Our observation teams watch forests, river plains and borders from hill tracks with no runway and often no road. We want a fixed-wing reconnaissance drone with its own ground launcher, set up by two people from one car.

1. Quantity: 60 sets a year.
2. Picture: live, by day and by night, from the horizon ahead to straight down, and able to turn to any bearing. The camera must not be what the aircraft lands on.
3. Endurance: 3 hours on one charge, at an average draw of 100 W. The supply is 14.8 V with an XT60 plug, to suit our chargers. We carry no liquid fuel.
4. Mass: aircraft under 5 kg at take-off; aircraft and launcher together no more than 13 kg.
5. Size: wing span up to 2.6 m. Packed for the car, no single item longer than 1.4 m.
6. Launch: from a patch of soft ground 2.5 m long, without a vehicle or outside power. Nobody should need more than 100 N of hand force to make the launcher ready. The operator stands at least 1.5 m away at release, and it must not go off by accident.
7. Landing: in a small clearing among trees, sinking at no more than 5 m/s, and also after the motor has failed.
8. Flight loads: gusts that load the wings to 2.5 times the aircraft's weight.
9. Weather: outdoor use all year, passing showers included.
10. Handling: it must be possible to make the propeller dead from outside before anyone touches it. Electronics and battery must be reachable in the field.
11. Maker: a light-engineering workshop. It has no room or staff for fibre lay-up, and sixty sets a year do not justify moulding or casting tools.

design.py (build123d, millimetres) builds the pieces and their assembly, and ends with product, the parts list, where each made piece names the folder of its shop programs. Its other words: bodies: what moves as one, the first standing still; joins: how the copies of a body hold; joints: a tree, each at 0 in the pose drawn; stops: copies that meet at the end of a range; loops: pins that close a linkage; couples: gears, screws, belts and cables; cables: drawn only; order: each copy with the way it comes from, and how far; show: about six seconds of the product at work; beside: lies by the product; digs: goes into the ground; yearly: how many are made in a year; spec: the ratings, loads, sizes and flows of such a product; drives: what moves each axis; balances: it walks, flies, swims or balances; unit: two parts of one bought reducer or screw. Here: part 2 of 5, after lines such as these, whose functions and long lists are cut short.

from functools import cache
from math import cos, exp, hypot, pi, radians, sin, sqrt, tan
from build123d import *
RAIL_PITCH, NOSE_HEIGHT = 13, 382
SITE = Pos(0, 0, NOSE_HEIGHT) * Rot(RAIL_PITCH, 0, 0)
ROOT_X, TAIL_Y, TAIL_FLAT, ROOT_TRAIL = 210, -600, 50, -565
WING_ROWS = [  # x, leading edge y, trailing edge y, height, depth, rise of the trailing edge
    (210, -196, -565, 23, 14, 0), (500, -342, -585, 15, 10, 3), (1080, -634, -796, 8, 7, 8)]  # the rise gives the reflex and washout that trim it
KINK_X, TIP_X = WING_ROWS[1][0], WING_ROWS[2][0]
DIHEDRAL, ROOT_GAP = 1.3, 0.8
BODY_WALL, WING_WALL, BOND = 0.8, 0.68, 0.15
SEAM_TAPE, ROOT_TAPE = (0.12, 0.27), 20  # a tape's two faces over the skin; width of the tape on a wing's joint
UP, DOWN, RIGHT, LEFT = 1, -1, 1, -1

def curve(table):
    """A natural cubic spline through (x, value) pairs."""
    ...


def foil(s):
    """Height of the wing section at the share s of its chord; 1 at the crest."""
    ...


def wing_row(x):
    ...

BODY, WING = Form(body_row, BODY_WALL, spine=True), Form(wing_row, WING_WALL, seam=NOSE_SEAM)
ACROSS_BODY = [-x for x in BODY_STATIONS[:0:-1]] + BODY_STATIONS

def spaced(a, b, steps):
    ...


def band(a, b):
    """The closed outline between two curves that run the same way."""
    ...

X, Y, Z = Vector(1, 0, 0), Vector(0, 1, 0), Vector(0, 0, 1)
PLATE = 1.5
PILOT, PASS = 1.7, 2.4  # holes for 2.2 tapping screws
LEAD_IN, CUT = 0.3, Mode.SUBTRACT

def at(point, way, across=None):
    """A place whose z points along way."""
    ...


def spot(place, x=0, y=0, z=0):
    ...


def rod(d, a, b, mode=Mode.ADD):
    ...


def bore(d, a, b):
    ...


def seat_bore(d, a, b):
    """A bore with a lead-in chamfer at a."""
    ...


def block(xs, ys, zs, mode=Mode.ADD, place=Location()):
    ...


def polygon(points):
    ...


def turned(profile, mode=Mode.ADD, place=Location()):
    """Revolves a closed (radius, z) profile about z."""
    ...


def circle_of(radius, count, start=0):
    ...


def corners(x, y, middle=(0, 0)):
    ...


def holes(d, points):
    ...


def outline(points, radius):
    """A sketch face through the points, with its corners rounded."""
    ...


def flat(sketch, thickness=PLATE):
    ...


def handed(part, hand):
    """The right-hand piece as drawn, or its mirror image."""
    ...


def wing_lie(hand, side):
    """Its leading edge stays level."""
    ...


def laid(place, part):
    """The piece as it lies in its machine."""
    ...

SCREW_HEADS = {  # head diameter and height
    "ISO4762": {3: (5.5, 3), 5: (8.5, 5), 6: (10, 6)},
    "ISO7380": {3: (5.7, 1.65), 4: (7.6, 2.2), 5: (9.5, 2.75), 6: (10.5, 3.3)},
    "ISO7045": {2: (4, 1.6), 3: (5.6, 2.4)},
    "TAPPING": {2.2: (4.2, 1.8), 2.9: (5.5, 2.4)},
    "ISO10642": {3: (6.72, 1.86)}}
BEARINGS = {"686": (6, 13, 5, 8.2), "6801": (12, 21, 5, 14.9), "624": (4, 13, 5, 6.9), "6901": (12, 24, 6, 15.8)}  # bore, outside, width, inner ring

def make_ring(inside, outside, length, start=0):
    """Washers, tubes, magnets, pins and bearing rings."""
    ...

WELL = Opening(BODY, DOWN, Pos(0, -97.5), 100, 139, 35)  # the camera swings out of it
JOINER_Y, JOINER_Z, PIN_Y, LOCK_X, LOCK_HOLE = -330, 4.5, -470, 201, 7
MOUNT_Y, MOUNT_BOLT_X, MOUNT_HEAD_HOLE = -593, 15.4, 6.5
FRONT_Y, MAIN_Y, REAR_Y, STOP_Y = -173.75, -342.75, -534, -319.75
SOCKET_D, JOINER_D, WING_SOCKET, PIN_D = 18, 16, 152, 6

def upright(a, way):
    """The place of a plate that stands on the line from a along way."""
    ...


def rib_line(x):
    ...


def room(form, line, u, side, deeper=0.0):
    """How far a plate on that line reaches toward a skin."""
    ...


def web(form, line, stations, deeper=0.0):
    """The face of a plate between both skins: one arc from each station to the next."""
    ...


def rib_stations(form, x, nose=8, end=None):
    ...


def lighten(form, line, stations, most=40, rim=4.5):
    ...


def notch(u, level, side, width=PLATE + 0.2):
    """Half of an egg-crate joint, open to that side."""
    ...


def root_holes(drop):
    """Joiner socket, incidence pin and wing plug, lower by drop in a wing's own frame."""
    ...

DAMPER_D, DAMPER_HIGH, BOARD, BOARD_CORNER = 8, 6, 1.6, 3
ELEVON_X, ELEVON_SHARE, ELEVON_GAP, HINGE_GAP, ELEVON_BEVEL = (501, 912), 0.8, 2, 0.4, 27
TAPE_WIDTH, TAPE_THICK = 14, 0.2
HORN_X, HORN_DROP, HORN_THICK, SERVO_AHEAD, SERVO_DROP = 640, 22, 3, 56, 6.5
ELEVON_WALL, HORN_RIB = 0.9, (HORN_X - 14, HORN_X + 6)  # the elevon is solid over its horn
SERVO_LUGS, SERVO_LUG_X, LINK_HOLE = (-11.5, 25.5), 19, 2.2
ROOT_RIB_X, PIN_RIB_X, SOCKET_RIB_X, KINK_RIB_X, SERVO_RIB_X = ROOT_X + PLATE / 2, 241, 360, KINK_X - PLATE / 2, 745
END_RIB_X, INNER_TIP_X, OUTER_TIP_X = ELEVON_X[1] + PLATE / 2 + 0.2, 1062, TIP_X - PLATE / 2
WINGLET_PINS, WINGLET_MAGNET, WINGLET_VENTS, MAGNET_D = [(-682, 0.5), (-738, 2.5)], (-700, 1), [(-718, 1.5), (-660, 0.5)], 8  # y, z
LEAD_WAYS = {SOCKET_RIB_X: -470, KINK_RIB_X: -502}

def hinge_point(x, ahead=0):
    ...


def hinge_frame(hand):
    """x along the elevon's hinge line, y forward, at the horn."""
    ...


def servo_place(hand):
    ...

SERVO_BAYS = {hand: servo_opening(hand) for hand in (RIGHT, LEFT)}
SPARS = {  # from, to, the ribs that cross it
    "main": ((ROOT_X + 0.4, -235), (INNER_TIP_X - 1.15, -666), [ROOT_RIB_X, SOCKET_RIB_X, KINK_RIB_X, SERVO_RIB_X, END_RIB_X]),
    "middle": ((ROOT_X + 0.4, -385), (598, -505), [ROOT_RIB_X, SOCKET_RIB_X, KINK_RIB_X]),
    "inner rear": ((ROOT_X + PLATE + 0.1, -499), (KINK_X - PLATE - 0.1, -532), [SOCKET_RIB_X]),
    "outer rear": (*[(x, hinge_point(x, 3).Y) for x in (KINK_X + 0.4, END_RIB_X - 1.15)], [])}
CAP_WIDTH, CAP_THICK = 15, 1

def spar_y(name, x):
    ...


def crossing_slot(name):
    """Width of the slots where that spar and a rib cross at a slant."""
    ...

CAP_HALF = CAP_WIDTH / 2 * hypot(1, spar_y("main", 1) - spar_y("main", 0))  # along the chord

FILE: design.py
def spar_line(name, hand=RIGHT):
    (x0, y0), (x1, y1), _ = SPARS[name]
    return upright((hand * x0, y0), (hand * (x1 - x0), y1 - y0))


def drop(x):
    """How far the joiner's axis lies lower in the wing's frame at x."""
    return (x - ROOT_X) * tan(radians(DIHEDRAL))


def elevon_cutout(hand):
    edge = [(hand * x, hinge_point(x, HINGE_GAP).Y) for x in ELEVON_X]
    return [*edge, (edge[1][0], -830), (edge[0][0], -830)]


def make_wing_skin(hand, side):
    with BuildPart() as skin:
        add(WING.skin([r[0] for r in WING_ROWS], side, ruled=True))
        extrude(polygon(elevon_cutout(RIGHT)), 40, both=True, mode=CUT)
        if side == DOWN:
            add(SERVO_BAYS[RIGHT].prism(), mode=CUT)
    return laid(wing_lie(hand, side), handed(skin.part, hand))


@cache
def make_spar(name):
    (x0, y0), (x1, y1), ribs = SPARS[name]
    line, length, under_cap = spar_line(name), hypot(x1 - x0, y1 - y0), (CAP_THICK + BOND) * (name == "main")
    kink, *crossings = [(x - x0) / (x1 - x0) * length for x in (KINK_X, *ribs)]
    with BuildSketch() as plate:
        web(WING, line, spaced(0, kink, 3) + spaced(kink, length, 3)[1:] if 0 < kink < length else spaced(0, length, 3), under_cap)
        for u in crossings:
            notch(u, 1, UP, crossing_slot(name))
        if "rear" not in name:
            lighten(WING, line, [u for u in range(30, int(length) - 15, 32) if all(abs(u - c) > 20 for c in crossings)], rim=4.5 + under_cap)
    return flat(plate)


def make_spar_cap(hand, side):
    """A strip that lies against the skin."""
    (x0, _), (x1, _), _ = SPARS["main"]

    def cut(x):
        ys = spaced(spar_y("main", x) - CAP_HALF, spar_y("main", x) + CAP_HALF, 2)
        return band(*[Edge.make_spline([(x, y, WING.inside(x, y, side, deeper)) for y in ys], parameters=spaced(0, 1, 2)) for deeper in (0, CAP_THICK)])
    with BuildPart() as cap:
        add(Solid.make_loft([cut(x) for x in spaced(x0, KINK_X, 6) + spaced(KINK_X, x1, 6)[1:]], True))
    return handed(cap.part, hand)


def make_seam_tape(hand):
    """It bridges the butt joint of the two skins."""
    with BuildPart() as tape:
        add(Solid.make_loft([WING.tape(x, 5, 5) for x in (ROOT_X + ROOT_TAPE / 2 + 1, KINK_X, TIP_X - 1)], True))
    return handed(tape.part, hand)


@cache
def make_wing_rib(x):
    line = rib_line(x)
    lead, trail = wing_row(x)[:2]
    with BuildSketch() as plate:
        if x == PIN_RIB_X:
            web(WING, line, [-PIN_Y - 25, -PIN_Y + 25])
            holes(PIN_D + 2 * BOND, [(-PIN_Y, JOINER_Z - drop(x))])
        else:
            web(WING, line, rib_stations(WING, x, end=spar_y("outer rear", x) + 1.3 if x == SERVO_RIB_X else None))
        for name, (_, _, ribs) in SPARS.items():
            if x in ribs:
                notch(-spar_y(name, x), 1, DOWN, crossing_slot(name))
        for side in (UP, DOWN) if x in SPARS["main"][2] else ():
            seat = [(u, room(WING, line, u, side, CAP_THICK + BOND)) for u in (-spar_y("main", x) - k * (CAP_HALF + 0.7) for k in (1, -1))]
            add(polygon(seat + [(u, side * 30) for u, _ in seat[::-1]]), mode=CUT)
        if x < PIN_RIB_X:
            root_holes(drop(x))
            lighten(WING, line, (262, 296, 362, 445), rim=6)
        elif x == SOCKET_RIB_X:
            holes(SOCKET_D + 2 * BOND, [(-JOINER_Y, JOINER_Z - drop(x))])
            lighten(WING, line, (368, 402, -LEAD_WAYS[x]))
        elif x >= INNER_TIP_X:
            holes(3.1, [(-y, z) for y, z in WINGLET_PINS])
            holes(MAGNET_D + 0.2, [(-WINGLET_MAGNET[0], WINGLET_MAGNET[1])])
        elif x != PIN_RIB_X:
            lighten(WING, line, [415, 445, -LEAD_WAYS[x]] if x in LEAD_WAYS else [(lead - trail) * s - lead for s in (0.36, 0.46, 0.55)])
    return flat(plate)


def elevon_section(x, wall):
    trail, front = wing_row(x)[1], hinge_point(x, -HINGE_GAP).Y
    chin = front - (WING.z(x, front) - WING.z(x, front, DOWN)) * tan(radians(ELEVON_BEVEL))
    end = trail + (8 if wall else 0)
    top, bottom = (Edge.make_spline([(x, y, WING.z(x, y, side, wall)) for y in spaced(start - 1.2 * wall, end, 3)], parameters=spaced(0, 1, 3))
                   for side, start in ((UP, front - wall / 2), (DOWN, chin)))
    return band(top, bottom)


ELEVON_LIE = {hand: Rot(0, 0, -hand * 19) for hand in (RIGHT, LEFT)}  # it lies corner to corner in the printer


def make_elevon(hand):
    inner, outer = ELEVON_X[0] + ELEVON_GAP, ELEVON_X[1] - ELEVON_GAP
    frame = hinge_frame(RIGHT)
    with BuildPart() as elevon:
        add(Solid.make_loft([elevon_section(x, 0) for x in (inner, outer)], True))
        for span in ((inner - 0.5, HORN_RIB[0]), (HORN_RIB[1], outer + 0.5)):
            add(Solid.make_loft([elevon_section(x, ELEVON_WALL) for x in span], True), mode=CUT)
        with BuildSketch(Plane(frame * Location(Plane.YZ.offset(-1)))):
            outline([(-7, -7.6), (-22, -5.8), (0.5, -HORN_DROP - 5), (5, -HORN_DROP), (-6, -11)], 0.5)
        extrude(amount=HORN_THICK)
        bore(LINK_HOLE, spot(frame, -2, 0, -HORN_DROP), spot(frame, 4, 0, -HORN_DROP))
    return laid(ELEVON_LIE[hand], handed(elevon.part, hand))


def surface_strip(x0, x1, middle_y, width, thick):
    """A tape on the upper skin."""
    def cut(x):
        ys = (middle_y(x) + width / 2, middle_y(x) - width / 2)
        return Wire.make_polygon([(x, y, WING.z(x, y) + lift) for y, lift in ((ys[0], 0.1), (ys[1], 0.1), (ys[1], 0.1 + thick), (ys[0], 0.1 + thick))])
    add(Solid.make_loft([cut(x) for x in spaced(x0, x1, 4)]))


def make_hinge_tape(hand):
    with BuildPart() as tape:
        surface_strip(ELEVON_X[0] + ELEVON_GAP, ELEVON_X[1] - ELEVON_GAP, lambda x: hinge_point(x).Y, TAPE_WIDTH, TAPE_THICK)
    return handed(tape.part, hand)


def make_turbulator(hand):
    with BuildPart() as tape:
        surface_strip(KINK_X + 5, TIP_X - 3, lambda x: wing_row(x)[0] - 48, 2, 0.4)
    return handed(tape.part, hand)


def make_servo_frame(hand):
    with BuildPart() as frame:
        SERVO_BAYS[RIGHT].frame()
    return handed(frame.part, hand)


def make_servo_cover(hand):
    bay, place = SERVO_BAYS[RIGHT], servo_place(RIGHT)
    lugs = [place * Pos(SERVO_LUG_X, y, -0.75) for y in SERVO_LUGS]
    with BuildPart() as cover:
        bay.cover(stiff=0.6)
        for lug in lugs:
            add(Solid.make_cylinder(2.8, 15, Plane(lug * Pos(0, 0, -15))) & WING.slab(bay.box, DOWN, 0.3, floor=6))
            bore(PILOT, spot(lug), spot(lug, z=-5.4))
        block((-5.6, 5.2), (-15.5, 11.5), (-15, 0), CUT, place)
    return handed(cover.part, hand)


@cache
def make_wing_servo():
    """Output axis along x, at the origin."""
    with BuildPart() as case:
        block((4, 34), (-8, 22), (-5, 5))
        with BuildSketch():
            with Locations((SERVO_LUG_X, sum(SERVO_LUGS) / 2)):
                SlotCenterToCenter(SERVO_LUGS[1] - SERVO_LUGS[0], 7, rotation=90)
            holes(PASS, [(SERVO_LUG_X, y) for y in SERVO_LUGS])
        extrude(amount=0.75, both=True)
        bore(5.1, (4, 0, 0), (10, 0, 0))
    return case.part


@cache
def make_servo_arm():
    reach = HORN_DROP - SERVO_DROP
    with BuildPart() as arm:
        with BuildSketch(Plane.YZ.offset(-1)):
            with Locations((0, -reach / 2)):
                SlotCenterToCenter(reach, 6, rotation=90)
            holes(LINK_HOLE, [(0, -reach)])
        extrude(amount=HORN_THICK)
        rod(5, (1, 0, 0), (9.9, 0, 0))
    return arm.part


ROD_EYE, BALL_D, BALL_WIDE = 2, 3.6, 2.4  # a screw and nut clamp each ball to its horn, and the rod's eye turns on the ball
ROD_X = 1 + BALL_WIDE / 2


@cache
def make_pushrod():
    with BuildPart() as link:
        rod(1.8, (0, 2, 0), (0, SERVO_AHEAD - 2, 0))
        for y in (0, SERVO_AHEAD):
            rod(6, (-ROD_EYE / 2, y, 0), (ROD_EYE / 2, y, 0))
            bore(BALL_D + 0.06, (-2, y, 0), (2, y, 0))
    return link.part


WINGLET_ROWS = [  # x, z, lean of the section from upright, leading edge y, trailing edge y, thickness inboard and outboard
    (TIP_X + 0.1, 0, 0, -634, -796, 8, 7), (1087, 1, 18, -638, -798, 7.6, 6.6), (1094, 5, 40, -646, -799, 7, 6), (1099, 11, 60, -657, -800, 6.2, 5.4),
    (1102.5, 19, 69, -668, -802, 5.5, 4.8), (1107, 32, 71, -684, -811, 5, 4.4), (1114, 52, 71, -708, -826, 4.7, 4.1), (1131, 102, 71, -767, -864, 4, 3.5),
    (1144, 140, 71, -812, -893, 3.4, 3), (1149, 155, 71, -832, -904, 3, 2.6), (1151.5, 162, 71, -847, -909, 2.5, 2.2), (1153, 166, 71, -868, -912, 1.6, 1.4)]
WINGLET_WALL, WINGLET_PLUG = 1.2, 7


def winglet_section(row, wall=0.0):
    x, z, lean, lead, trail, back, belly = row
    rise = WING_ROWS[-1][-1] * (1 - lean / WINGLET_ROWS[-1][2])  # the tip's reflex runs out in the bend
    first, last = (0.04, 0.8) if wall else (0, 1)
    shares = [first + (last - first) * (1 - cos(pi / 2 * t)) for t in spaced(0, 1, 10)]

    def edge(height):
        offsets = [(abs(height) * foil(s) + WING_WALL * s - wall) * height / abs(height) + rise * s ** 3 for s in shares]
        return Edge.make_spline([(x - o * sin(radians(lean)), lead + s * (trail - lead), z + o * cos(radians(lean))) for s, o in zip(shares, offsets)], parameters=spaced(0, 1, 10))
    top, bottom = edge(back), edge(-belly)
    return band(top, bottom) if wall else Wire([top, Edge.make_line(top @ 1, bottom @ 1), bottom])


def winglet_body(first, last, wall=0.0):
    """Lofted through sections that close up toward both ends, from one distance along the rows to another."""
    run = [0]
    for a, b in zip(WINGLET_ROWS, WINGLET_ROWS[1:]):
        run.append(run[-1] + hypot(b[0] - a[0], b[1] - a[1]))
    columns = [curve(list(zip(run, column))) for column in zip(*WINGLET_ROWS)]
    stations = [run[-1] * (1 - cos(pi * t)) / 2 for t in spaced(0, 1, 24)]
    return Solid.make_loft([winglet_section([c(s) for c in columns], wall) for s in stations if first <= s <= last])


def make_winglet(hand):
    root = WINGLET_ROWS[0][0]
    with BuildPart() as winglet:
        add(winglet_body(0, 200))
        add(winglet_body(WINGLET_PLUG, 160, WINGLET_WALL), mode=CUT)
        for y, z in WINGLET_PINS:
            bore(3.1, (root, y, z), (root + 5.5, y, z))
        bore(MAGNET_D + 0.2, (root, *WINGLET_MAGNET), (root + 3, *WINGLET_MAGNET))
        for y, z in WINGLET_VENTS:  # ways out for the powder
            bore(6, (root, y, z), (root + WINGLET_PLUG + 2, y, z))
    return handed(winglet.part, hand)


# ---------------------------------------------------------------- pusher drive; its z points aft along the shaft, from the pod's end
POD_END, POD_Z, POD_D = -642, 36, 42
DRIVE = at((0, POD_END, POD_Z), -Y, X)
# The motor goes in from behind, leads first, on its mount; air leaves by the gap round its bell
POD_BORE, MOTOR_LENGTH, MOTOR_HOLES, SHAFT_D = 39, 46, circle_of(12.5, 4, 45), 5
MOTOR = DRIVE * Pos(0, 0, -MOTOR_LENGTH)
MOUNT_R, MOUNT_THICK, MOUNT_BORE, MOUNT_VENT, MOUNT_LEDGE, MOUNT_FOOT, MOUNT_SCREW_DEEP = 19.35, 6, 18, 16.3, (12.2, -6), -12, 6
MOUNT_SEATS = [(0, POD_BORE / 2 + 1.3), (MOUNT_BOLT_X, 0.2 - POD_Z), (-MOUNT_BOLT_X, 0.2 - POD_Z)]  # where the heads of its three screws bear
MOUNT_THREADS = [((0, MOUNT_R), -1)] + [((x, MOUNT_LEDGE[1]), 1) for x, _ in MOUNT_SEATS[1:]]  # mouth, and which way it runs
YOKE_FROM, YOKE_THICK, YOKE_HIGH, YOKE_HALF, YOKE_CORNER, YOKE_BORE = 2, 12, 14, 26, 1.8, SHAFT_D
BLADE_PIN_X, BLADE_PIN_Z, BLADE_ROOT, BLADE_ROOT_R, BLADE_PITCH = 21, 8.5, 8, 4.5, 200
BLADE_ROWS = [(16, 13, 4.6), (32, 22, 3.4), (55, 27, 2.6), (85, 24, 2), (112, 16, 1.4), (126, 8, 0.9), (130, 3, 0.6)]  # from the pin, chord, thickness


def make_tail_cone():
    front, shoulder = TAIL_Y - BOND, MOUNT_Y + MOUNT_THICK / 2
    reach = shoulder + 2
    xs = [x for x in ACROSS_BODY if abs(x) <= TAIL_FLAT - 5]

    def bell(y, wide, high):
        top = Edge.make_spline([(x * wide, y, POD_Z + (BODY.z(x, TAIL_Y + 0.02) - POD_Z) * high) for x in xs])
        low = POD_Z - (POD_Z + BODY_WALL) * high
        return band(top, Edge.make_line((xs[0] * wide, y, low), (xs[-1] * wide, y, low)))

    def pod(wall, past):
        return Solid.make_loft([Wire(Edge.make_ellipse(half - wall, wide - wall, Plane(origin=(0, y, POD_Z + POD_D / 2 - half), x_dir=Z, z_dir=Y)))
                                for y, half, wide in ((front + past, 26, 23), (POD_END + 8 * bool(wall), POD_D / 2 + 0.01 + bool(wall), POD_D / 2))], True)
    with BuildPart() as cone:
        add(Solid.make_loft([bell(front, 1, 1), bell(front - 16, 0.3, 0.5)], True))
        add(pod(0, 0))
        add(pod(1.8, 1), mode=CUT)
        for hand in (RIGHT, LEFT):  # spigots in the spine, with the mount's ledges and shoulders
            add(BODY.slab((*sorted((hand * (POD_BORE / 2 + 0.1), hand * 36)), TAIL_Y - 1, reach), UP, BODY_WALL + BOND, floor=0.2))
            block((hand * (MOUNT_LEDGE[0] + 0.3), hand * 21), (TAIL_Y - 0.1, reach), (0.2, POD_Z + MOUNT_LEDGE[1]))
            block((hand * 14.5, hand * 21), (shoulder, reach), (POD_Z + MOUNT_LEDGE[1], POD_Z + 2))
        add(BODY.slab((-6, 6, TAIL_Y - 1, reach), UP, BODY_WALL + BOND, floor=POD_Z + 16.5))
        bore(POD_BORE, spot(DRIVE), spot(MOTOR))
        add(MOTOR * make_ring(0, POD_BORE, MOUNT_THICK, -MOUNT_THICK) & Solid.make_box(20, 20, 20, Plane(origin=(-10, MOUNT_Y - 10, POD_Z + 10))), mode=CUT)
        for x, z in MOUNT_SEATS:
            bore(3.4, (x, MOUNT_Y, POD_Z + z), (x, MOUNT_Y, POD_Z))
        bore(6.2, (0, MOUNT_Y, POD_Z + MOUNT_SEATS[0][1]), (0, MOUNT_Y, POD_Z + 25))
    return cone.part


def make_motor_mount():
    """The leads pass under it, and air past its flats and through its middle; y is up."""
    with BuildSketch() as plate:
        Circle(MOUNT_R)
        for hand in (RIGHT, LEFT):
            with Locations((hand * (MOUNT_LEDGE[0] + 10), MOUNT_LEDGE[1] - 10), Rot(0, 0, hand * 45) * Pos(0, MOUNT_VENT + 10)):
                Rectangle(20, 20, mode=CUT)
        with Locations((0, MOUNT_FOOT - 10)):
            Rectangle(30, 20, mode=CUT)
        holes(MOUNT_BORE, [(0, 0)])
        holes(3.4, MOTOR_HOLES)
    with BuildPart() as mount:
        extrude(plate.sketch, MOUNT_THICK, dir=Z)
        for (x, y), way in MOUNT_THREADS:
            bore(3, (x, y - way, MOUNT_THICK / 2), (x, y + way * MOUNT_SCREW_DEEP, MOUNT_THICK / 2))
    return mount.part


MOTOR_VENTS = circle_of(6.5, 6)


def make_motor_stator():
    """3548 outrunner: its base is at z = 0."""
    with BuildPart() as stator:
        turned([(2.55, 0), (17.5, 0), (17.5, 8), (10, 8), (10, 11), (14, 11), (14, 39), (2.55, 39)])
        for x, y in MOTOR_HOLES:
            bore(3, (x, y, 0), (x, y, 6))
        for x, y in MOTOR_VENTS:
            bore(5, (x, y, 0), (x, y, 39))
    return stator.part


SHAFT_SEAT = MOTOR_LENGTH + YOKE_FROM
SHAFT_THREAD = (SHAFT_SEAT + YOKE_THICK - 2, SHAFT_SEAT + YOKE_THICK + 8)


def make_motor_rotor():
    """The yoke is drawn against the bell's hub by a nut."""
    r, end = SHAFT_D / 2 - 0.01, SHAFT_THREAD[1]
    with BuildPart() as rotor:
        turned([(0, 0.5), (r, 0.5), (r, 39.1), (14.4, 39.1), (14.4, 9), (17.5, 9), (17.5, 42), (14, MOTOR_LENGTH), (5, MOTOR_LENGTH), (5, SHAFT_SEAT), (r, SHAFT_SEAT), (r, end), (0, end)])
        for x, y in circle_of(10, 6):
            bore(6, (x, y, 39), (x, y, MOTOR_LENGTH))
        block((-3, 3), (2, 3), (SHAFT_SEAT + 4, SHAFT_SEAT + 9), CUT)  # flat for the set screw
    return rotor.part


YOKE_SLOT_FROM, YOKE_WEB = BLADE_PIN_X - BLADE_ROOT_R - 0.1, BLADE_PIN_Z - BLADE_ROOT_R - 0.1


def make_propeller_yoke():
    with BuildPart() as yoke:
        with BuildSketch(Plane.XY.offset(YOKE_FROM)):
            RectangleRounded(2 * YOKE_HALF, YOKE_HIGH, 2)
        extrude(amount=YOKE_THICK)
        with BuildSketch(Plane.XY.offset(YOKE_WEB)):
            with GridLocations(2 * YOKE_SLOT_FROM + 20, 0, 2, 1):
                RectangleRounded(20, BLADE_ROOT, YOKE_CORNER)
        extrude(amount=YOKE_THICK, mode=CUT)
        seat_bore(YOKE_BORE, (0, 0, YOKE_FROM), (0, 0, YOKE_FROM + YOKE_THICK))
        bore(4, (0, 0, BLADE_PIN_Z), (0, YOKE_HIGH, BLADE_PIN_Z))
        for x in (BLADE_PIN_X, -BLADE_PIN_X):
            seat_bore(3, (x, YOKE_HIGH / 2, BLADE_PIN_Z), (x, -YOKE_HIGH / 2, BLADE_PIN_Z))
    return yoke.part


@cache
def make_blade():
    """12 x 8 inch folding blade, opened: along x from its bolt, which lies along y."""
    def cut(x, chord, thick):
        lean = Vector(0, 2 * pi * (x + BLADE_PIN_X), -BLADE_PITCH)
        return Wire(Edge.make_ellipse(chord / 2, thick / 2, Plane(origin=(x, 0, 0), x_dir=lean, z_dir=X)))
    with BuildPart() as blade:
        with BuildSketch(Plane.XZ):
            Circle(BLADE_ROOT_R)
            with Locations((4, 0)):
                Rectangle(8, 2 * BLADE_ROOT_R)
        extrude(amount=BLADE_ROOT / 2 - 0.1, both=True)
        chamfer([e for e in blade.edges() if abs(e.center().Y) > 3 and e.center().X < 7], 1.2)
        add(Solid.make_loft([cut(7, 7, 5), *(cut(*r) for r in BLADE_ROWS)]))
        bore(3.06, (0, -5, 0), (0, 5, 0))
    return blade.part


# ---------------------------------------------------------------- camera gimbal; origin where its axes cross
# It lies stowed in its well for launch and landing. Swung down, its tilt axis stands 5 below the belly, and it sees from the horizon to straight down.
SWING, SWING_ARM, SWING_TURN = Pos(0, -74, 8), 50, 90
GIMBAL, TILT_DOWN, TILT_TRAVEL = SWING * Rot(-SWING_TURN, 0, 0) * Pos(0, 0, -SWING_ARM) * Rot(0, 0, 180), 45, 50
HEAD = GIMBAL * Rot(-90 - TILT_DOWN, 0, 0)  # its z is the line of sight
BALL_R, BALL_WALL, HEAD_HALF, HEAD_FACE = 40, 1.2, 24.5, 32
CAMERA_X, CAMERA_MOUNT_HALF, CAMERA_MOUNT_THICK, CAMERA_WINDOW = 11, 22, 8, 10
CAMERA_HOLES = [(x + k * 7, k * 7) for x in (CAMERA_X, -CAMERA_X) for k in (1, -1)]
HEAD_SCREWS = corners(14, 17.5)
TRUNNION_D, TRUNNION_DEEP, TRUNNION_BORE = 5, 5, 3
ARM_X, ARM_STRAP, ARM_THICK, ARM_BOSS, ARM_WIDTH, ARM_LIP, TILT_STATOR = 25, 4, 10.5, 26, 16, 0.8, (14, 23, 4.5)
STOP_PIN_Z, STOP_PIN_HOLE = 18, 2.1
FORK_Z, FORK_THICK, FORK_SCREWS, FORK_SCREW_DEEP = 41.5, 6, (4.5, -4.5), 6
FORK_TOP = FORK_Z + FORK_THICK
PAN_BEARINGS, PAN_MOTOR_Z, PAN_RING_Z, PAN_TOP, PAN_STATOR = (49, 56), 62, 68, 71, (18, 28, 5)
HOUSING_D, HOUSING_SPIGOT, HOUSING_FOOT, HOUSING_HOLES, HOUSING_SCREW_DEEP = 38, 26, 48.5, circle_of(16.5, 3, 90), 6
PAN_LEAD, PAN_LEAD_D = Rot(0, 0, 180) * at((0, 0, 68.5), X, Y), 3
DAMPER_REACH, DAMPER_ANGLE = 45, 25
BASE_Z, BASE_THICK, DAMPER_HOLES = 50, 2, corners(*circle_of(DAMPER_REACH, 1, DAMPER_ANGLE)[0])
SEAT_GRIP, SHAFT_GRIP, TRUNNION_GRIP = 0.01, 0.045, 0.03  # interference of the bearings' outer rings, the pan shaft and the trunnions
WELL_BOX, WELL_HALF, WELL_WALL, WELL_ROOF = (-56, 56, -173, -12), WELL.size[0] / 2, 1.2, 53
SWING_PLATE, SWING_THICK, HUB_X, HUB_D, SWING_SQUARE = BASE_Z + BASE_THICK + DAMPER_HIGH, 2, (40, 48), 20, 10
PIVOT_BUSH, BUSH_SEAT = (8, 10, 14), 54
RETRACT_CASE, RETRACT_LUGS, RETRACT_LUG_X = ((-67, -53), (-40, 10), (-14, 11)), [(-2, -18), (-44, -2)], -57


def make_gimbal_well():
    """A hood over the opening, which keeps the weather out of the body."""
    bonded = BODY_WALL + BOND

    def room_under(depth, grow, **limit):
        return BODY.slab(WELL_BOX, UP, depth, follow=1, steps=24, **limit) & WELL.prism(grow) & Pos(0, 0, WELL_ROOF - WELL_WALL + grow - 200) * Solid.make_cylinder(300, 200)
    with BuildPart() as well:
        add(room_under(2.5, WELL_WALL, other=bonded + 0.6))
        add(BODY.slab(WELL_BOX, DOWN, bonded, bonded + 1.2, follow=1, steps=24) & WELL.prism(4))
        add(room_under(2.5 + WELL_WALL, 0, floor=-55), mode=CUT)
        block((-8, 8), (FRONT_Y + PLATE / 2 + BOND, WELL.box[2] + 7 - WELL_WALL / 2), (20, 40))
        rod(HUB_D, spot(SWING, HUB_X[1] + 0.3), spot(SWING, BUSH_SEAT))
        rod(HUB_D, spot(SWING, -HUB_X[1] - 0.3), spot(SWING, -WELL_HALF - 2))
        bore(PIVOT_BUSH[1], spot(SWING), spot(SWING, BUSH_SEAT))
        bore(15, spot(SWING), spot(SWING, -BUSH_SEAT))
        for y, z in RETRACT_LUGS:
            rod(6.5, spot(SWING, -WELL_HALF - WELL_WALL / 2, y, z), spot(SWING, RETRACT_LUG_X, y, z))
            bore(PILOT, spot(SWING, -WELL_HALF + 1, y, z), spot(SWING, RETRACT_LUG_X, y, z))
    return well.part


def make_swing_frame():
    """It carries the gimbal's rubber mounts; the servo drives one hub, and the leads come through the other."""
    x, y = DAMPER_HOLES[0]
    with BuildPart() as frame:
        with BuildSketch(Plane.XY.offset(SWING_PLATE)):
            RectangleRounded(2 * x + 11, 2 * y + 11, 5.5)
            holes(HOUSING_D + 9, [(0, 0)])
            holes(3.4, DAMPER_HOLES)
            holes(12, [(33, 0), (-33, 0)])
        extrude(amount=SWING_THICK)
        add(make_ring(HOUSING_D + 8, HOUSING_D + 12, 11, SWING_PLATE - 3))
        for k in (1, -1):
            rod(HUB_D - 1, *[(k * x, 0, SWING_ARM) for x in HUB_X])
            block([k * x for x in HUB_X], (-14, 14), (SWING_PLATE - 4, SWING_PLATE + SWING_THICK))
        block(HUB_X, *[(middle - SWING_SQUARE / 2, middle + SWING_SQUARE / 2) for middle in (0, SWING_ARM)], CUT)
        bore(PIVOT_BUSH[1] + 0.3, *[(-x, 0, SWING_ARM) for x in HUB_X])
    return frame.part


def make_pivot_bush():
    inside, outside, length = PIVOT_BUSH
    with BuildPart() as bush:
        turned([(inside / 2, -length), (outside / 2 - 0.04, -length), (outside / 2 - 0.04, 0), (7.5, 0), (7.5, 1), (inside / 2, 1)])
    return bush.part


def make_retract_servo():
    """Output axis along x, at the origin."""
    with BuildPart() as case:
        block(*RETRACT_CASE)
        fillet(case.edges().filter_by(Axis.X), 6)
        with BuildSketch(Plane.YZ.offset(RETRACT_LUG_X)):
            for (y, z), turn in zip(RETRACT_LUGS, (90, 0)):
                with Locations(Pos(y, z) * Rot(0, 0, turn) * Pos(3, 0)):
                    SlotCenterToCenter(6, 7)
            holes(PASS, RETRACT_LUGS)
        extrude(amount=-1.5)
        bore(8.1, (RETRACT_CASE[0][1] - 8, 0, 0), (RETRACT_CASE[0][1], 0, 0))
    return case.part


def make_retract_shaft():
    half = SWING_SQUARE / 2 + 0.02
    with BuildPart() as shaft:
        rod(8, (RETRACT_CASE[0][1] - 7.9, 0, 0), (-HUB_X[1], 0, 0))
        block((RETRACT_CASE[0][1] + 0.1, -HUB_X[0]), (-half, half), (-half, half))
    return shaft.part


def make_gimbal_base():
    with BuildSketch() as plate:
        Circle(HOUSING_D / 2 + 3)
        for k in (1, -1):
            SlotCenterToCenter(2 * DAMPER_REACH, DAMPER_D, rotation=k * DAMPER_ANGLE)
        holes(HOUSING_SPIGOT + 0.2, [(0, 0)])
        holes(3.4, DAMPER_HOLES)
        holes(2.4, HOUSING_HOLES)
    return flat(plate, BASE_THICK)


def make_pan_housing():
    seat, rim, spigot, shoulder = (BEARINGS["6801"][1] - SEAT_GRIP) / 2, HOUSING_D / 2, HOUSING_SPIGOT / 2, BASE_Z + BASE_THICK
    low, high = PAN_BEARINGS[0] + BEARINGS["6801"][2], PAN_BEARINGS[1]
    with BuildPart() as housing:
        turned([(seat + 0.3, HOUSING_FOOT), (spigot, HOUSING_FOOT), (spigot, shoulder), (rim, shoulder), (rim, PAN_TOP), (PAN_STATOR[1] / 2 + 0.3, PAN_TOP), (PAN_STATOR[1] / 2, PAN_TOP - 0.3),
                (PAN_STATOR[1] / 2, PAN_MOTOR_Z), (seat + 0.3, PAN_MOTOR_Z), (seat, PAN_MOTOR_Z - 0.3), (seat, high), (seat - 1.2, high), (seat - 1.2, low), (seat, low),
                (seat, HOUSING_FOOT + 0.3)])
        for x, y in HOUSING_HOLES:
            bore(2, (x, y, shoulder), (x, y, shoulder + HOUSING_SCREW_DEEP))
            bore(2, (x, y, PAN_TOP), (x, y, PAN_TOP - HOUSING_SCREW_DEEP))
        bore(PAN_LEAD_D, spot(PAN_LEAD, z=12), spot(PAN_LEAD, z=rim))
    return housing.part


SHAFT_TOP, SHAFT_BORE, SHAFT_NECK, SHAFT_STEP = PAN_TOP - 1, 8.5, 5.1, 51


def make_pan_shaft():
    r = BEARINGS["6801"][0] / 2
    with BuildPart() as shaft:
        turned([(SHAFT_NECK / 2, FORK_Z), (r - 0.3, FORK_Z), (r + SHAFT_GRIP / 2, FORK_Z + 0.3), (r + SHAFT_GRIP / 2, FORK_TOP), (7, FORK_TOP), (7, PAN_BEARINGS[0]), (r, PAN_BEARINGS[0]),
                (r, SHAFT_TOP - 0.3), (r - 0.3, SHAFT_TOP), (SHAFT_BORE / 2, SHAFT_TOP), (SHAFT_BORE / 2, SHAFT_STEP), (SHAFT_NECK / 2, SHAFT_STEP)])
    return shaft.part


def make_pan_rotor():
    """Magnet ring, with a hub that seats on the upper bearing."""
    with BuildPart() as rotor:
        turned([(6.02, -1), (7, -1), (7, 0), (PAN_STATOR[0] / 2 - 0.3, 0), (PAN_STATOR[0] / 2 - 0.3, PAN_STATOR[2]), (6.02, PAN_STATOR[2])])
    return rotor.part


def make_pan_encoder():
    with BuildSketch() as board:
        Circle(HOUSING_D / 2)
        holes(8.1, [(0, 0)])
        holes(2.3, HOUSING_HOLES)
    return flat(board, BOARD)


def make_slip_ring():
    """The capsule hangs in the hollow shaft from its flange."""
    with BuildPart() as capsule:
        turned([(0, BOARD + 1), (6, BOARD + 1), (6, BOARD), (3.95, BOARD), (3.95, -18), (2.55, -18), (2.55, -8), (0, -8)])
    return capsule.part


def make_fork_bar():
    with BuildPart() as bar:
        block((-ARM_X, ARM_X), (-ARM_WIDTH / 2, ARM_WIDTH / 2), (0, FORK_THICK))
        seat_bore(BEARINGS["6801"][0], (0, 0, FORK_THICK), (0, 0, 0))
        for x in (ARM_X, -ARM_X):
            for y in FORK_SCREWS:
                bore(2, (x, y, FORK_THICK / 2), (x * (1 - FORK_SCREW_DEEP / ARM_X), y, FORK_THICK / 2))
    return bar.part


ARM_WIRE_HOLE, ARM_WIRE_D, ARM_NOTCH = (0, 33), 6, 4


def arm_outline(blend=5.5):
    """A strap that blends into the round boss."""
    r, half = ARM_BOSS / 2, ARM_WIDTH / 2
    neck = sqrt((r + blend) ** 2 - (half + blend) ** 2)
    x, y = (half + blend) * r / (r + blend), neck * r / (r + blend)
    with BuildSketch() as face:
        with BuildLine():
            Polyline((half, neck), (half, FORK_TOP), (-half, FORK_TOP), (-half, neck))
            RadiusArc((-half, neck), (-x, y), blend)
            ThreePointArc((-x, y), (0, -r), (x, y))
            RadiusArc((x, y), (half, neck), blend)
        make_face()
    return face.sketch


@cache
def make_fork_arm():
    """z = 0 is its inner face; y points up to the fork bar."""
    _, outside, width, _ = BEARINGS["686"]
    strap = arm_outline()
    with BuildPart() as arm:
        extrude(strap, ARM_STRAP, dir=Z)
        rod(ARM_BOSS, (0, 0, 0), (0, 0, ARM_THICK))
        seat_bore(outside - SEAT_GRIP, (0, 0, 0), (0, 0, width))
        bore(outside - 2, (0, 0, 0), (0, 0, ARM_THICK))
        seat_bore(TILT_STATOR[1], (0, 0, ARM_THICK), (0, 0, width + ARM_LIP))
        for d, (x, y) in [(2.4, (y, FORK_Z + FORK_THICK / 2)) for y in FORK_SCREWS] + [(STOP_PIN_HOLE, (0, STOP_PIN_Z)), (ARM_WIRE_D, ARM_WIRE_HOLE)]:
            bore(d, (x, y, 0), (x, y, ARM_STRAP))
        block((-ARM_NOTCH / 2, ARM_NOTCH / 2), (0, ARM_BOSS), (width + ARM_LIP, ARM_THICK), CUT)
    return arm.part


@cache
def make_fork_cheek():
    """A spherical cap over an arm, in the arm's frame."""
    with BuildPart() as cheek:
        with Locations(Pos(0, 0, -ARM_X) * Rot(0, 90, 0)):
            Sphere(BALL_R)
            Sphere(BALL_R - BALL_WALL, mode=CUT)
        block((-50, 50), (-50, 50), (-80, 0), CUT)
        turned([(ARM_BOSS / 2 + 0.1, 5), (ARM_BOSS / 2 + 1.3, 5), (ARM_BOSS / 2 + 1.3, 11.7), (ARM_BOSS / 2 + 0.1, 12.1)])
        block((-ARM_WIDTH / 2 - 0.4, ARM_WIDTH / 2 + 0.4), (ARM_BOSS / 2 + 2, 50), (-1, ARM_STRAP + 3), CUT)
        add(Solid.make_box(ARM_NOTCH, 6, 12, Plane(origin=(-ARM_NOTCH / 2, ARM_BOSS / 2 - 2, 0))) & Pos(0, 0, -ARM_X) * Solid.make_sphere(BALL_R - BALL_WALL - 0.1), mode=CUT)
    return cheek.part


TRUNNION_SHOULDER, TRUNNION_END = ARM_X - CAMERA_MOUNT_HALF, ARM_X + ARM_THICK - CAMERA_MOUNT_HALF


@cache
def make_trunnion():
    """z = 0 is the side of the camera mount."""
    peg, r = (TRUNNION_D + TRUNNION_GRIP) / 2, BEARINGS["686"][0] / 2
    with BuildPart() as trunnion:
        turned([(TRUNNION_BORE / 2, 0.5 - TRUNNION_DEEP), (peg - 0.3, 0.5 - TRUNNION_DEEP), (peg, 0.8 - TRUNNION_DEEP), (peg, 0), (4, 0), (4, TRUNNION_SHOULDER), (r, TRUNNION_SHOULDER),
                (r, TRUNNION_END - 0.3), (r - 0.3, TRUNNION_END), (TRUNNION_BORE / 2, TRUNNION_END)])
    return trunnion.part


def make_camera_mount():
    half = CAMERA_MOUNT_THICK / 2
    with BuildPart() as mount:
        with BuildSketch():
            RectangleRounded(2 * CAMERA_MOUNT_HALF, 2 * CAMERA_MOUNT_HALF, 5)
            holes(CAMERA_WINDOW, [(0, 0)])
            holes(2.4, CAMERA_HOLES + HEAD_SCREWS)
        extrude(amount=half, both=True)
        bore(TRUNNION_BORE, (-CAMERA_MOUNT_HALF, 0, 0), (CAMERA_MOUNT_HALF, 0, 0))
        for k in (1, -1):
            seat_bore(TRUNNION_D, (k * CAMERA_MOUNT_HALF, 0, 0), (k * (CAMERA_MOUNT_HALF - TRUNNION_DEEP), 0, 0))
            turned([(0, 0), (TRUNNION_D / 2, 0), (0, -0.3 * TRUNNION_D)], CUT, at((k * (CAMERA_MOUNT_HALF - TRUNNION_DEEP), 0, 0), X * k))  # the drill's point
    return mount.part


def make_camera(lens):
    with BuildPart() as camera:
        block((-10.5, 10.5), (-10.5, 10.5), (0, 12))
        turned([(0, 12), (lens / 2 - 1.5, 12), (lens / 2 - 1.5, 16), (lens / 2, 17), (lens / 2, 24.5), (lens / 2 - 1.5, 24.5), (lens / 2 - 2, 23.5), (0, 24)])
        for k in (7, -7):
            bore(2, (k, k, 0), (k, k, 5))
    return camera.part


WINDOW_D, WINDOW_THICK = 18, 1
WEIGHT_D, WEIGHT_THICK, WEIGHT_SEAT = 24, 6, -33  # it balances the cameras about the tilt axis


def make_head_shell(side):
    """The front (UP) or rear (DOWN) half of the ball between the arms."""
    def ball(radius, half, face):
        with BuildPart() as zone:
            with Locations(Rot(0, 90, 0) * Rot(0, 0, 90)):
                Sphere(radius)
            block((-half, half), (-50, 50), (0 if radius == BALL_R else -side, side * face), Mode.INTERSECT)
        return zone.part
    seat = side * CAMERA_MOUNT_THICK / 2
    with BuildPart() as shell:
        add(ball(BALL_R, HEAD_HALF, HEAD_FACE if side == UP else 50))
        add(ball(BALL_R - BALL_WALL, HEAD_HALF - BALL_WALL, HEAD_FACE - 2.4 if side == UP else 50), mode=CUT)
        for x, y in HEAD_SCREWS:
            add(Solid.make_cylinder(3.4, 40, Plane(origin=(x, y, seat), z_dir=Z * side)) & ball(BALL_R - BALL_WALL / 2, HEAD_HALF, HEAD_FACE - 1 if side == UP else 50))
            bore(PILOT if side == UP else PASS, (x, y, 0), (x, y, side * 12))
            if side == DOWN:
                bore(4.8, (x, y, seat - 2), (x, y, -BALL_R))
        bore(9, (-30, 0, 0), (30, 0, 0))
        if side == UP:
            for x in (CAMERA_X, -CAMERA_X):
                bore(WINDOW_D + 0.3, (x, 0, HEAD_FACE - WINDOW_THICK - 0.1), (x, 0, HEAD_FACE))
                bore(WINDOW_D - 2.5, (x, 0, HEAD_FACE - 4), (x, 0, HEAD_FACE))
        else:
            add(make_ring(WEIGHT_D - 4, WEIGHT_D + 3, 10, WEIGHT_SEAT - 7) & ball(BALL_R - BALL_WALL / 2, HEAD_HALF, 50))
            bore(WEIGHT_D + 0.3, (0, 0, WEIGHT_SEAT), (0, 0, WEIGHT_SEAT + WEIGHT_THICK))
        for hand in (RIGHT, LEFT):  # the stop pins run in these arcs
            with BuildSketch(Plane.YZ.offset(hand * (HEAD_HALF - BALL_WALL / 2))):
                SlotArc(Edge.make_circle(STOP_PIN_Z, Plane.XY, *(180 + TILT_DOWN + k * (TILT_TRAVEL + 3) for k in (-1, 1))), 2.8)
            extrude(amount=BALL_WALL, both=True, mode=CUT)
    return shell.part


# ---------------------------------------------------------------- launcher
RAIL_REAR, RAIL_JOINT, RAIL_FRONT = -639, 286, 1211
RAIL_TOP, RAIL_BOTTOM, RAIL_HALF, RAIL_WALL, RAIL_FLOOR = -67, -148, 15, 2, 3
FLANGE_HALF, FLANGE_THICK, RECESS_HALF, RECESS_FLOOR, RAIL_ROOF = 23.5, 4, 17, -69, -72
BRIDGE_PITCH = 185
BRIDGES = [RAIL_JOINT + k * BRIDGE_PITCH for k in (-4, -3, -2, -1, 1, 2, 3, 4)] + [RAIL_FRONT - 12]
WINDOW_Z, WINDOW_SIZES = -108, {-9: 54, -8: 54, -7: 54, -6: 54, -5: 54, -4: 54, -3: 45, -2: 45, -1.2: 38, 1.2: 38, 2: 54, 3: 54, 4: 54, 5: 54, 6: 54, 7: 54, 8: 54}
RAIL_WINDOWS = [(RAIL_JOINT + k * BRIDGE_PITCH / 2, d) for k, d in WINDOW_SIZES.items()]
BLOCK_HALF, BLOCK_TOP, BLOCK_BOTTOM, BLOCK_BOLTS, BLOCK_BACK, BLOCK_LENGTH = 12.9, -72.2, -144.9, (-92, -118), 16, 54
TAIL_BOLT_Y, JOINT_BOLT_Y, LEG_BOLT_Y, BUFFER_Y = RAIL_REAR + BLOCK_BACK, RAIL_JOINT - 14, RAIL_FRONT - 26, 1078
POST_Y, POST_D, POST_SOCKET, POST_SCREW_Z = -660, 20, 50, -136
HINGE_Z = RAIL_BOTTOM - 3.6
LATCH_SCREWS = [(x, RAIL_JOINT + y) for y in (-7, 21) for x in (8, -8)]
HINGE_SCREWS = [(x, RAIL_JOINT + y) for y in (-38, 38) for x in (6.5, -6.5)]
PULLEY_AT, PULLEY_D, PULLEY_FLANGE, PULLEY_WIDTH, AXLE_D = (1124, -131), 50, 66, 62, 14
ANCHOR_AT, ROPE_ANCHOR, SPOOL_LENGTH, ROPE_POST, BAR_D, SPACER_D = (-223, -137), (55, -118), 44, 12, 12, 8
RAIL_SECTION = [(RAIL_HALF, RAIL_BOTTOM), (RAIL_HALF, RAIL_TOP - FLANGE_THICK), (FLANGE_HALF, RAIL_TOP - FLANGE_THICK), (FLANGE_HALF, RAIL_TOP), (RECESS_HALF, RAIL_TOP), (RECESS_HALF, RECESS_FLOOR)]
RAIL_SECTION += [(-x, z) for x, z in RAIL_SECTION[::-1]]
RAIL_VOID = [(x * (RAIL_HALF - RAIL_WALL), z) for x, z in ((1, RAIL_BOTTOM + RAIL_FLOOR), (1, RAIL_ROOF), (-1, RAIL_ROOF), (-1, RAIL_BOTTOM + RAIL_FLOOR))]


def floor_z(y):
    return -(NOSE_HEIGHT + y * sin(radians(RAIL_PITCH))) / cos(radians(RAIL_PITCH))

def rail_holes(start, end):
    """Side windows (y, d), cross holes (y, z, d), tapped M3 holes above and below (x, y)."""
    cross = [(y, z, 5.5) for y in (TAIL_BOLT_Y, JOINT_BOLT_Y, LEG_BOLT_Y) for z in BLOCK_BOLTS]
    cross += [(*p, d + 0.1) for p, d in (((BUFFER_Y, BLOCK_BOLTS[0]), SPACER_D), (ANCHOR_AT, BAR_D), (ROPE_ANCHOR, BAR_D), (PULLEY_AT, AXLE_D))]
    return ([h for h in RAIL_WINDOWS if start < h[0] < end], [h for h in cross if start < h[0] < end],
            [h for h in [(0, y) for y in BRIDGES] + LATCH_SCREWS if start < h[1] < end], [h for h in HINGE_SCREWS if start < h[1] < end])


def make_rail(start, end):
    windows, cross, above, below = rail_holes(start, end)
    with BuildPart() as rail:
        with BuildSketch(Plane.XZ.offset(-end)):
            add(polygon(RAIL_SECTION))
            add(polygon(RAIL_VOID), mode=CUT)
        extrude(amount=end - start)
        with BuildSketch(Plane.YZ):
            for y, z, d in [(y, WINDOW_Z, d) for y, d in windows] + cross:
                with Locations((y, z)):
                    Circle(d / 2)
        extrude(amount=RAIL_HALF, both=True, mode=CUT)
        for points, face, inner in ((above, RECESS_FLOOR, RAIL_ROOF), (below, RAIL_BOTTOM, RAIL_BOTTOM + RAIL_FLOOR)):
            for x, y in points:
                bore(3, (x, y, face), (x, y, inner))
    return rail.part


BRIDGE_THICK = 3


@cache
def make_rail_bridge():
    with BuildPart() as bridge:
        with BuildSketch():
            RectangleRounded(2 * RECESS_HALF - 0.4, 22, 1.5)
            holes(26, [(0, 20), (0, -20)])
        extrude(amount=BRIDGE_THICK)
        with Locations((0, 0, BRIDGE_THICK)):
            CounterSinkHole(1.7, SCREW_HEADS["ISO10642"][3][0] / 2, counter_sink_angle=90)
    return bridge.part


LEVER_PIVOT, LEVER_STUD, LEVER_THICK, LATCH_BASE = (0, -19), (6, 9), 2.5, 28


def make_latch_half(end):
    """The latch's base (-1), with the lever's pivot, or its keeper (1), with the stud."""
    pin = LEVER_STUD if end > 0 else LEVER_PIVOT
    with BuildPart() as half:
        block((-14, 14), (end * 0.3, end * LATCH_BASE), (0, BRIDGE_THICK))
        rod(6, (*pin, 0), (*pin, BRIDGE_THICK + LEVER_THICK + (end > 0)))
        with Locations(*[(x, y - RAIL_JOINT, BRIDGE_THICK) for x, y in LATCH_SCREWS if end * (y - RAIL_JOINT) > 0]):
            CounterSinkHole(1.7, SCREW_HEADS["ISO10642"][3][0] / 2, counter_sink_angle=90)
    return half.part


def make_latch_lever():
    """It swings sideways; its notch draws the stud in."""
    with BuildSketch() as plate:
        outline([(-12, -28), (12, -28), (12, 24), (5, 38), (3, 64), (-9, 64), (-12, 30)], 5)
        holes(6.1, [LEVER_PIVOT])
        with Locations((LEVER_STUD[0] + 5, LEVER_STUD[1])):
            SlotCenterToCenter(10, 6.1, mode=CUT)
    return flat(plate, LEVER_THICK)


def make_hinge_leaf(end):
    """The rear leaf (-1) has the outer knuckles and the pin."""
    z = HINGE_Z - RAIL_BOTTOM
    with BuildPart() as leaf:
        block((-13, 13), (end * 0.3, end * 46), (-2, 0))
        rod(7, (-13, 0, z), (13, 0, z))
        for xs in [(-13, -5.9), (5.9, 13)] if end > 0 else [(-6, 6)]:
            block(xs, (-3.8, 3.8), (-8, 0), CUT)
        rod(3 + 0.1 * (end > 0), (-13, 0, z), (13, 0, z), CUT if end > 0 else Mode.ADD)
        for x, y in HINGE_SCREWS:
            bore(3.4, (x, y - RAIL_JOINT, -2), (x, y - RAIL_JOINT, 0))
    return leaf.part


LEG_LEAN, LEG_SPLAY, LEG_D, LEG_WALL, LEG_PLATE, LEG_BOLTS, LEG_TOP, FOOT_LENGTH, FOOT_D = 6, 32, 25, 1.5, 8, (14, 62), (17, -42), 90, 30
LEG_HOLE, FOOT_BORE = 6.5, 24.3  # the foot is stretched over the tube
LEG_FACE, LEG_SCREWS, LEG_SCREW_DEEP = (RAIL_FRONT + 4, -112), (16, -16), 14
LEGS = at((0, *LEG_FACE), (0, cos(radians(LEG_LEAN)), sin(radians(LEG_LEAN))), -X)
BLOCK_NOSE, POST_WALL = 30, 10
TAIL_BLOCK_REAR = POST_Y - POST_D / 2 - POST_WALL - TAIL_BOLT_Y
TAIL_BLOCK_OUTLINE = [(TAIL_BLOCK_REAR, BLOCK_BOTTOM), (BLOCK_LENGTH - BLOCK_BACK, BLOCK_BOTTOM), (BLOCK_LENGTH - BLOCK_BACK, BLOCK_TOP), (-BLOCK_BACK, BLOCK_TOP), (TAIL_BLOCK_REAR, -84)]
LEG_BLOCK_OUTLINE = [(-10, BLOCK_BOTTOM), *((LEG_FACE[0] - LEG_BOLT_Y - (z - LEG_FACE[1]) * tan(radians(LEG_LEAN)), z) for z in (BLOCK_BOTTOM, BLOCK_TOP)), (-10, BLOCK_TOP)]
ACROSS_RAIL = Location(Plane.YZ)  # x forward, y up, z to the right


def leg_place(hand):
    """z runs down the leg from its top; x is the axis of its bolts."""
    return LEGS * at((hand * LEG_TOP[0], LEG_TOP[1], LEG_PLATE + LEG_D / 2), (hand * sin(radians(LEG_SPLAY)), -cos(radians(LEG_SPLAY)), 0), Z)


def leg_reach():
    """From a leg's top to the middle of its round foot."""
    top, below = (spot(SITE * leg_place(RIGHT), z=z).Z for z in (0, 1))
    return (top - FOOT_D / 2) / (top - below)


LEG_LENGTH = round(leg_reach()) - 12


def block_body(points):
    with BuildSketch() as face:
        outline(points, 2)
        holes(5, [(0, z) for z in BLOCK_BOLTS])
    extrude(face.sketch, BLOCK_HALF, both=True)


def make_rail_block():
    """It aligns the rail's joint; its nose falls away, so that the front section folds over it."""
    joint = RAIL_JOINT - JOINT_BOLT_Y
    with BuildPart() as piece:
        block_body([(-BLOCK_BACK, BLOCK_BOTTOM), (joint + BLOCK_NOSE, BLOCK_BOTTOM), (joint + BLOCK_NOSE, BLOCK_TOP - 7), (joint + 5, BLOCK_TOP), (-BLOCK_BACK, BLOCK_TOP)])
    return piece.part


def make_tail_block():
    """It carries the brackets, and takes the recoil from the rail to the post in its socket."""
    y, r = POST_Y - TAIL_BOLT_Y, POST_D / 2
    with BuildPart() as piece:
        block_body(TAIL_BLOCK_OUTLINE)
        turned([(0, 0), (r + 0.5, 0), (r, 0.5), (r, POST_SOCKET), (0, POST_SOCKET + 0.6 * r)], CUT, at((y, BLOCK_BOTTOM, 0), Y))
        bore(6, (TAIL_BLOCK_REAR, POST_SCREW_Z, 0), (y, POST_SCREW_Z, 0))
    return piece.part


def leg_block_holes():
    inward = (Pos(0, LEG_BOLT_Y, 0) * ACROSS_RAIL).inverse() * LEGS
    return [(spot(inward, 0, v, 0), spot(inward, 0, v, -1) - spot(inward, 0, v, 0)) for v in LEG_SCREWS]


def make_leg_block():
    with BuildPart() as piece:
        block_body(LEG_BLOCK_OUTLINE)
        for mouth, way in leg_block_holes():
            bore(6, mouth - way, mouth + way * LEG_SCREW_DEEP)
    return piece.part


def make_leg_plate():
    bolts = [spot(LEGS.inverse() * leg_place(hand), z=z) for hand in (RIGHT, LEFT) for z in LEG_BOLTS]
    with BuildSketch() as plate:
        outline([(-15, 30), (-15, -22), (-70, -100), (-44, -112), (0, -74), (44, -112), (70, -100), (15, -22), (15, 30)], 6)
        holes(6.6, [(p.X, p.Y) for p in bolts] + [(0, v) for v in LEG_SCREWS])
    return flat(plate, LEG_PLATE)


@cache
def make_leg():
    with BuildPart() as leg:
        add(make_ring(LEG_D - 2 * LEG_WALL, LEG_D, LEG_LENGTH))
        for z in LEG_BOLTS:
            bore(LEG_HOLE, (-LEG_D, 0, z), (LEG_D, 0, z))
    return leg.part


@cache
def make_leg_foot():
    seat = LEG_LENGTH - leg_reach()
    with BuildPart() as foot:
        Sphere(FOOT_D / 2)
        rod(FOOT_D, (0, 0, -FOOT_LENGTH), (0, 0, 0))
        bore(FOOT_BORE, (0, 0, -FOOT_LENGTH), (0, 0, seat))
    return foot.part


LEG_PLUG_D, LEG_PLUG_LENGTH, LEG_PLUG_HEAD = 21.7, 74, 2


@cache
def make_leg_plug():
    """It shuts the tube, and keeps the bolts from crushing it."""
    r, head = LEG_PLUG_D / 2, LEG_D / 2
    with BuildPart() as plug:
        turned([(0, -LEG_PLUG_HEAD), (head - 0.5, -LEG_PLUG_HEAD), (head, 0.5 - LEG_PLUG_HEAD), (head, 0), (r, 0), (r, LEG_PLUG_LENGTH - 1), (r - 1, LEG_PLUG_LENGTH), (0, LEG_PLUG_LENGTH)])
        for z in LEG_BOLTS:
            bore(LEG_HOLE, (-LEG_D, 0, z), (LEG_D, 0, z))
    return plug.part


# Two hairpin stakes are driven 290 into the ground over the post's cross pin. They take the 760 N of recoil, and hold the tail down at the winch
POST_TOP, POST_TIP, POST_PLAY, CROSS_PIN_D, CROSS_PIN, CROSS_PIN_HIGH = BLOCK_BOTTOM + POST_SOCKET + 0.6, 7, 0.15, 8, 100, 14
POST_LENGTH = round(POST_TOP - floor_z(POST_Y - POST_TIP), 1)
CROSS_PIN_Z = POST_TOP - POST_LENGTH + CROSS_PIN_HIGH
STAKE_D, STAKE_BEND, STAKE_X = 8, 10, 18
STAKE_TOP = spot(SITE, 0, POST_Y, CROSS_PIN_Z) + Z * (CROSS_PIN_D + STAKE_D) / 2


def make_tail_post():
    """z = 0 is its top."""
    r, spigot, seat = POST_D / 2, (POST_D - POST_PLAY) / 2, -POST_SOCKET - 3
    with BuildPart() as post:
        turned([(0, -POST_LENGTH), (POST_TIP, -POST_LENGTH), (r, r - POST_TIP - POST_LENGTH), (r, seat - 2), (spigot, seat), (spigot, -1), (spigot - 1, 0), (0, 0)])
        bore(CROSS_PIN_D, (-r, 0, CROSS_PIN_Z - POST_TOP), (r, 0, CROSS_PIN_Z - POST_TOP))
    return post.part


def make_ground_stake():
    shoulder = STAKE_TOP.Z - STAKE_BEND
    with BuildPart() as stake:
        with BuildLine(Plane.YZ):
            Line((-STAKE_BEND, 0), (-STAKE_BEND, shoulder))
            ThreePointArc((-STAKE_BEND, shoulder), (0, STAKE_TOP.Z), (STAKE_BEND, shoulder))
            Line((STAKE_BEND, shoulder), (STAKE_BEND, 0))
        with BuildSketch(Pos(0, -STAKE_BEND)):
            Circle(STAKE_D / 2)
        sweep()
    return stake.part


PULLEY_RIM, PULLEY_BORE, BAR_THREAD = 4, AXLE_D + 0.2, 15


@cache
def make_cord_pulley():
    hole, r, rim = PULLEY_BORE / 2, PULLEY_D / 2, PULLEY_FLANGE / 2
    with BuildPart() as pulley:
        turned([(hole, 0), (rim, 0), (rim, PULLEY_RIM), (r, PULLEY_RIM), (r, PULLEY_WIDTH - PULLEY_RIM), (rim, PULLEY_WIDTH - PULLEY_RIM), (rim, PULLEY_WIDTH), (hole, PULLEY_WIDTH)])
    return pulley.part


AXLE_HALF = RAIL_HALF + PULLEY_WIDTH + 0.5
ANCHOR_HALF = RAIL_HALF + 0.1


def tapped_bar(d, half, deep=BAR_THREAD):
    turned([(0, -half), (d / 2 - 0.4, -half), (d / 2, 0.4 - half), (d / 2, half - 0.4), (d / 2 - 0.4, half), (0, half)])
    for k in (1, -1):
        bore(6, (0, 0, k * half), (0, 0, k * (half - deep)))


def make_pulley_axle():
    with BuildPart() as axle:
        tapped_bar(AXLE_D, AXLE_HALF)
    return axle.part


@cache
def make_anchor_bar():
    """It passes through the rail, so that the spools' screws clamp solid metal."""
    with BuildPart() as bar:
        tapped_bar(BAR_D, ANCHOR_HALF, ANCHOR_HALF)
    return bar.part


SPOOL_D, SPOOL_FLANGE, SPOOL_RIM, SPOOL_BORE = 14, 24, 3, 6.3


@cache
def make_spool(length):
    with BuildPart() as spool:
        turned([(SPOOL_BORE / 2, 0), (SPOOL_D / 2, 0), (SPOOL_D / 2, length - SPOOL_RIM), (SPOOL_FLANGE / 2, length - SPOOL_RIM), (SPOOL_FLANGE / 2, length), (SPOOL_BORE / 2, length)])
    return spool.part


BUFFER_LENGTH, BUFFER_THICK, BUFFER_SEAT = 30, 13, 3
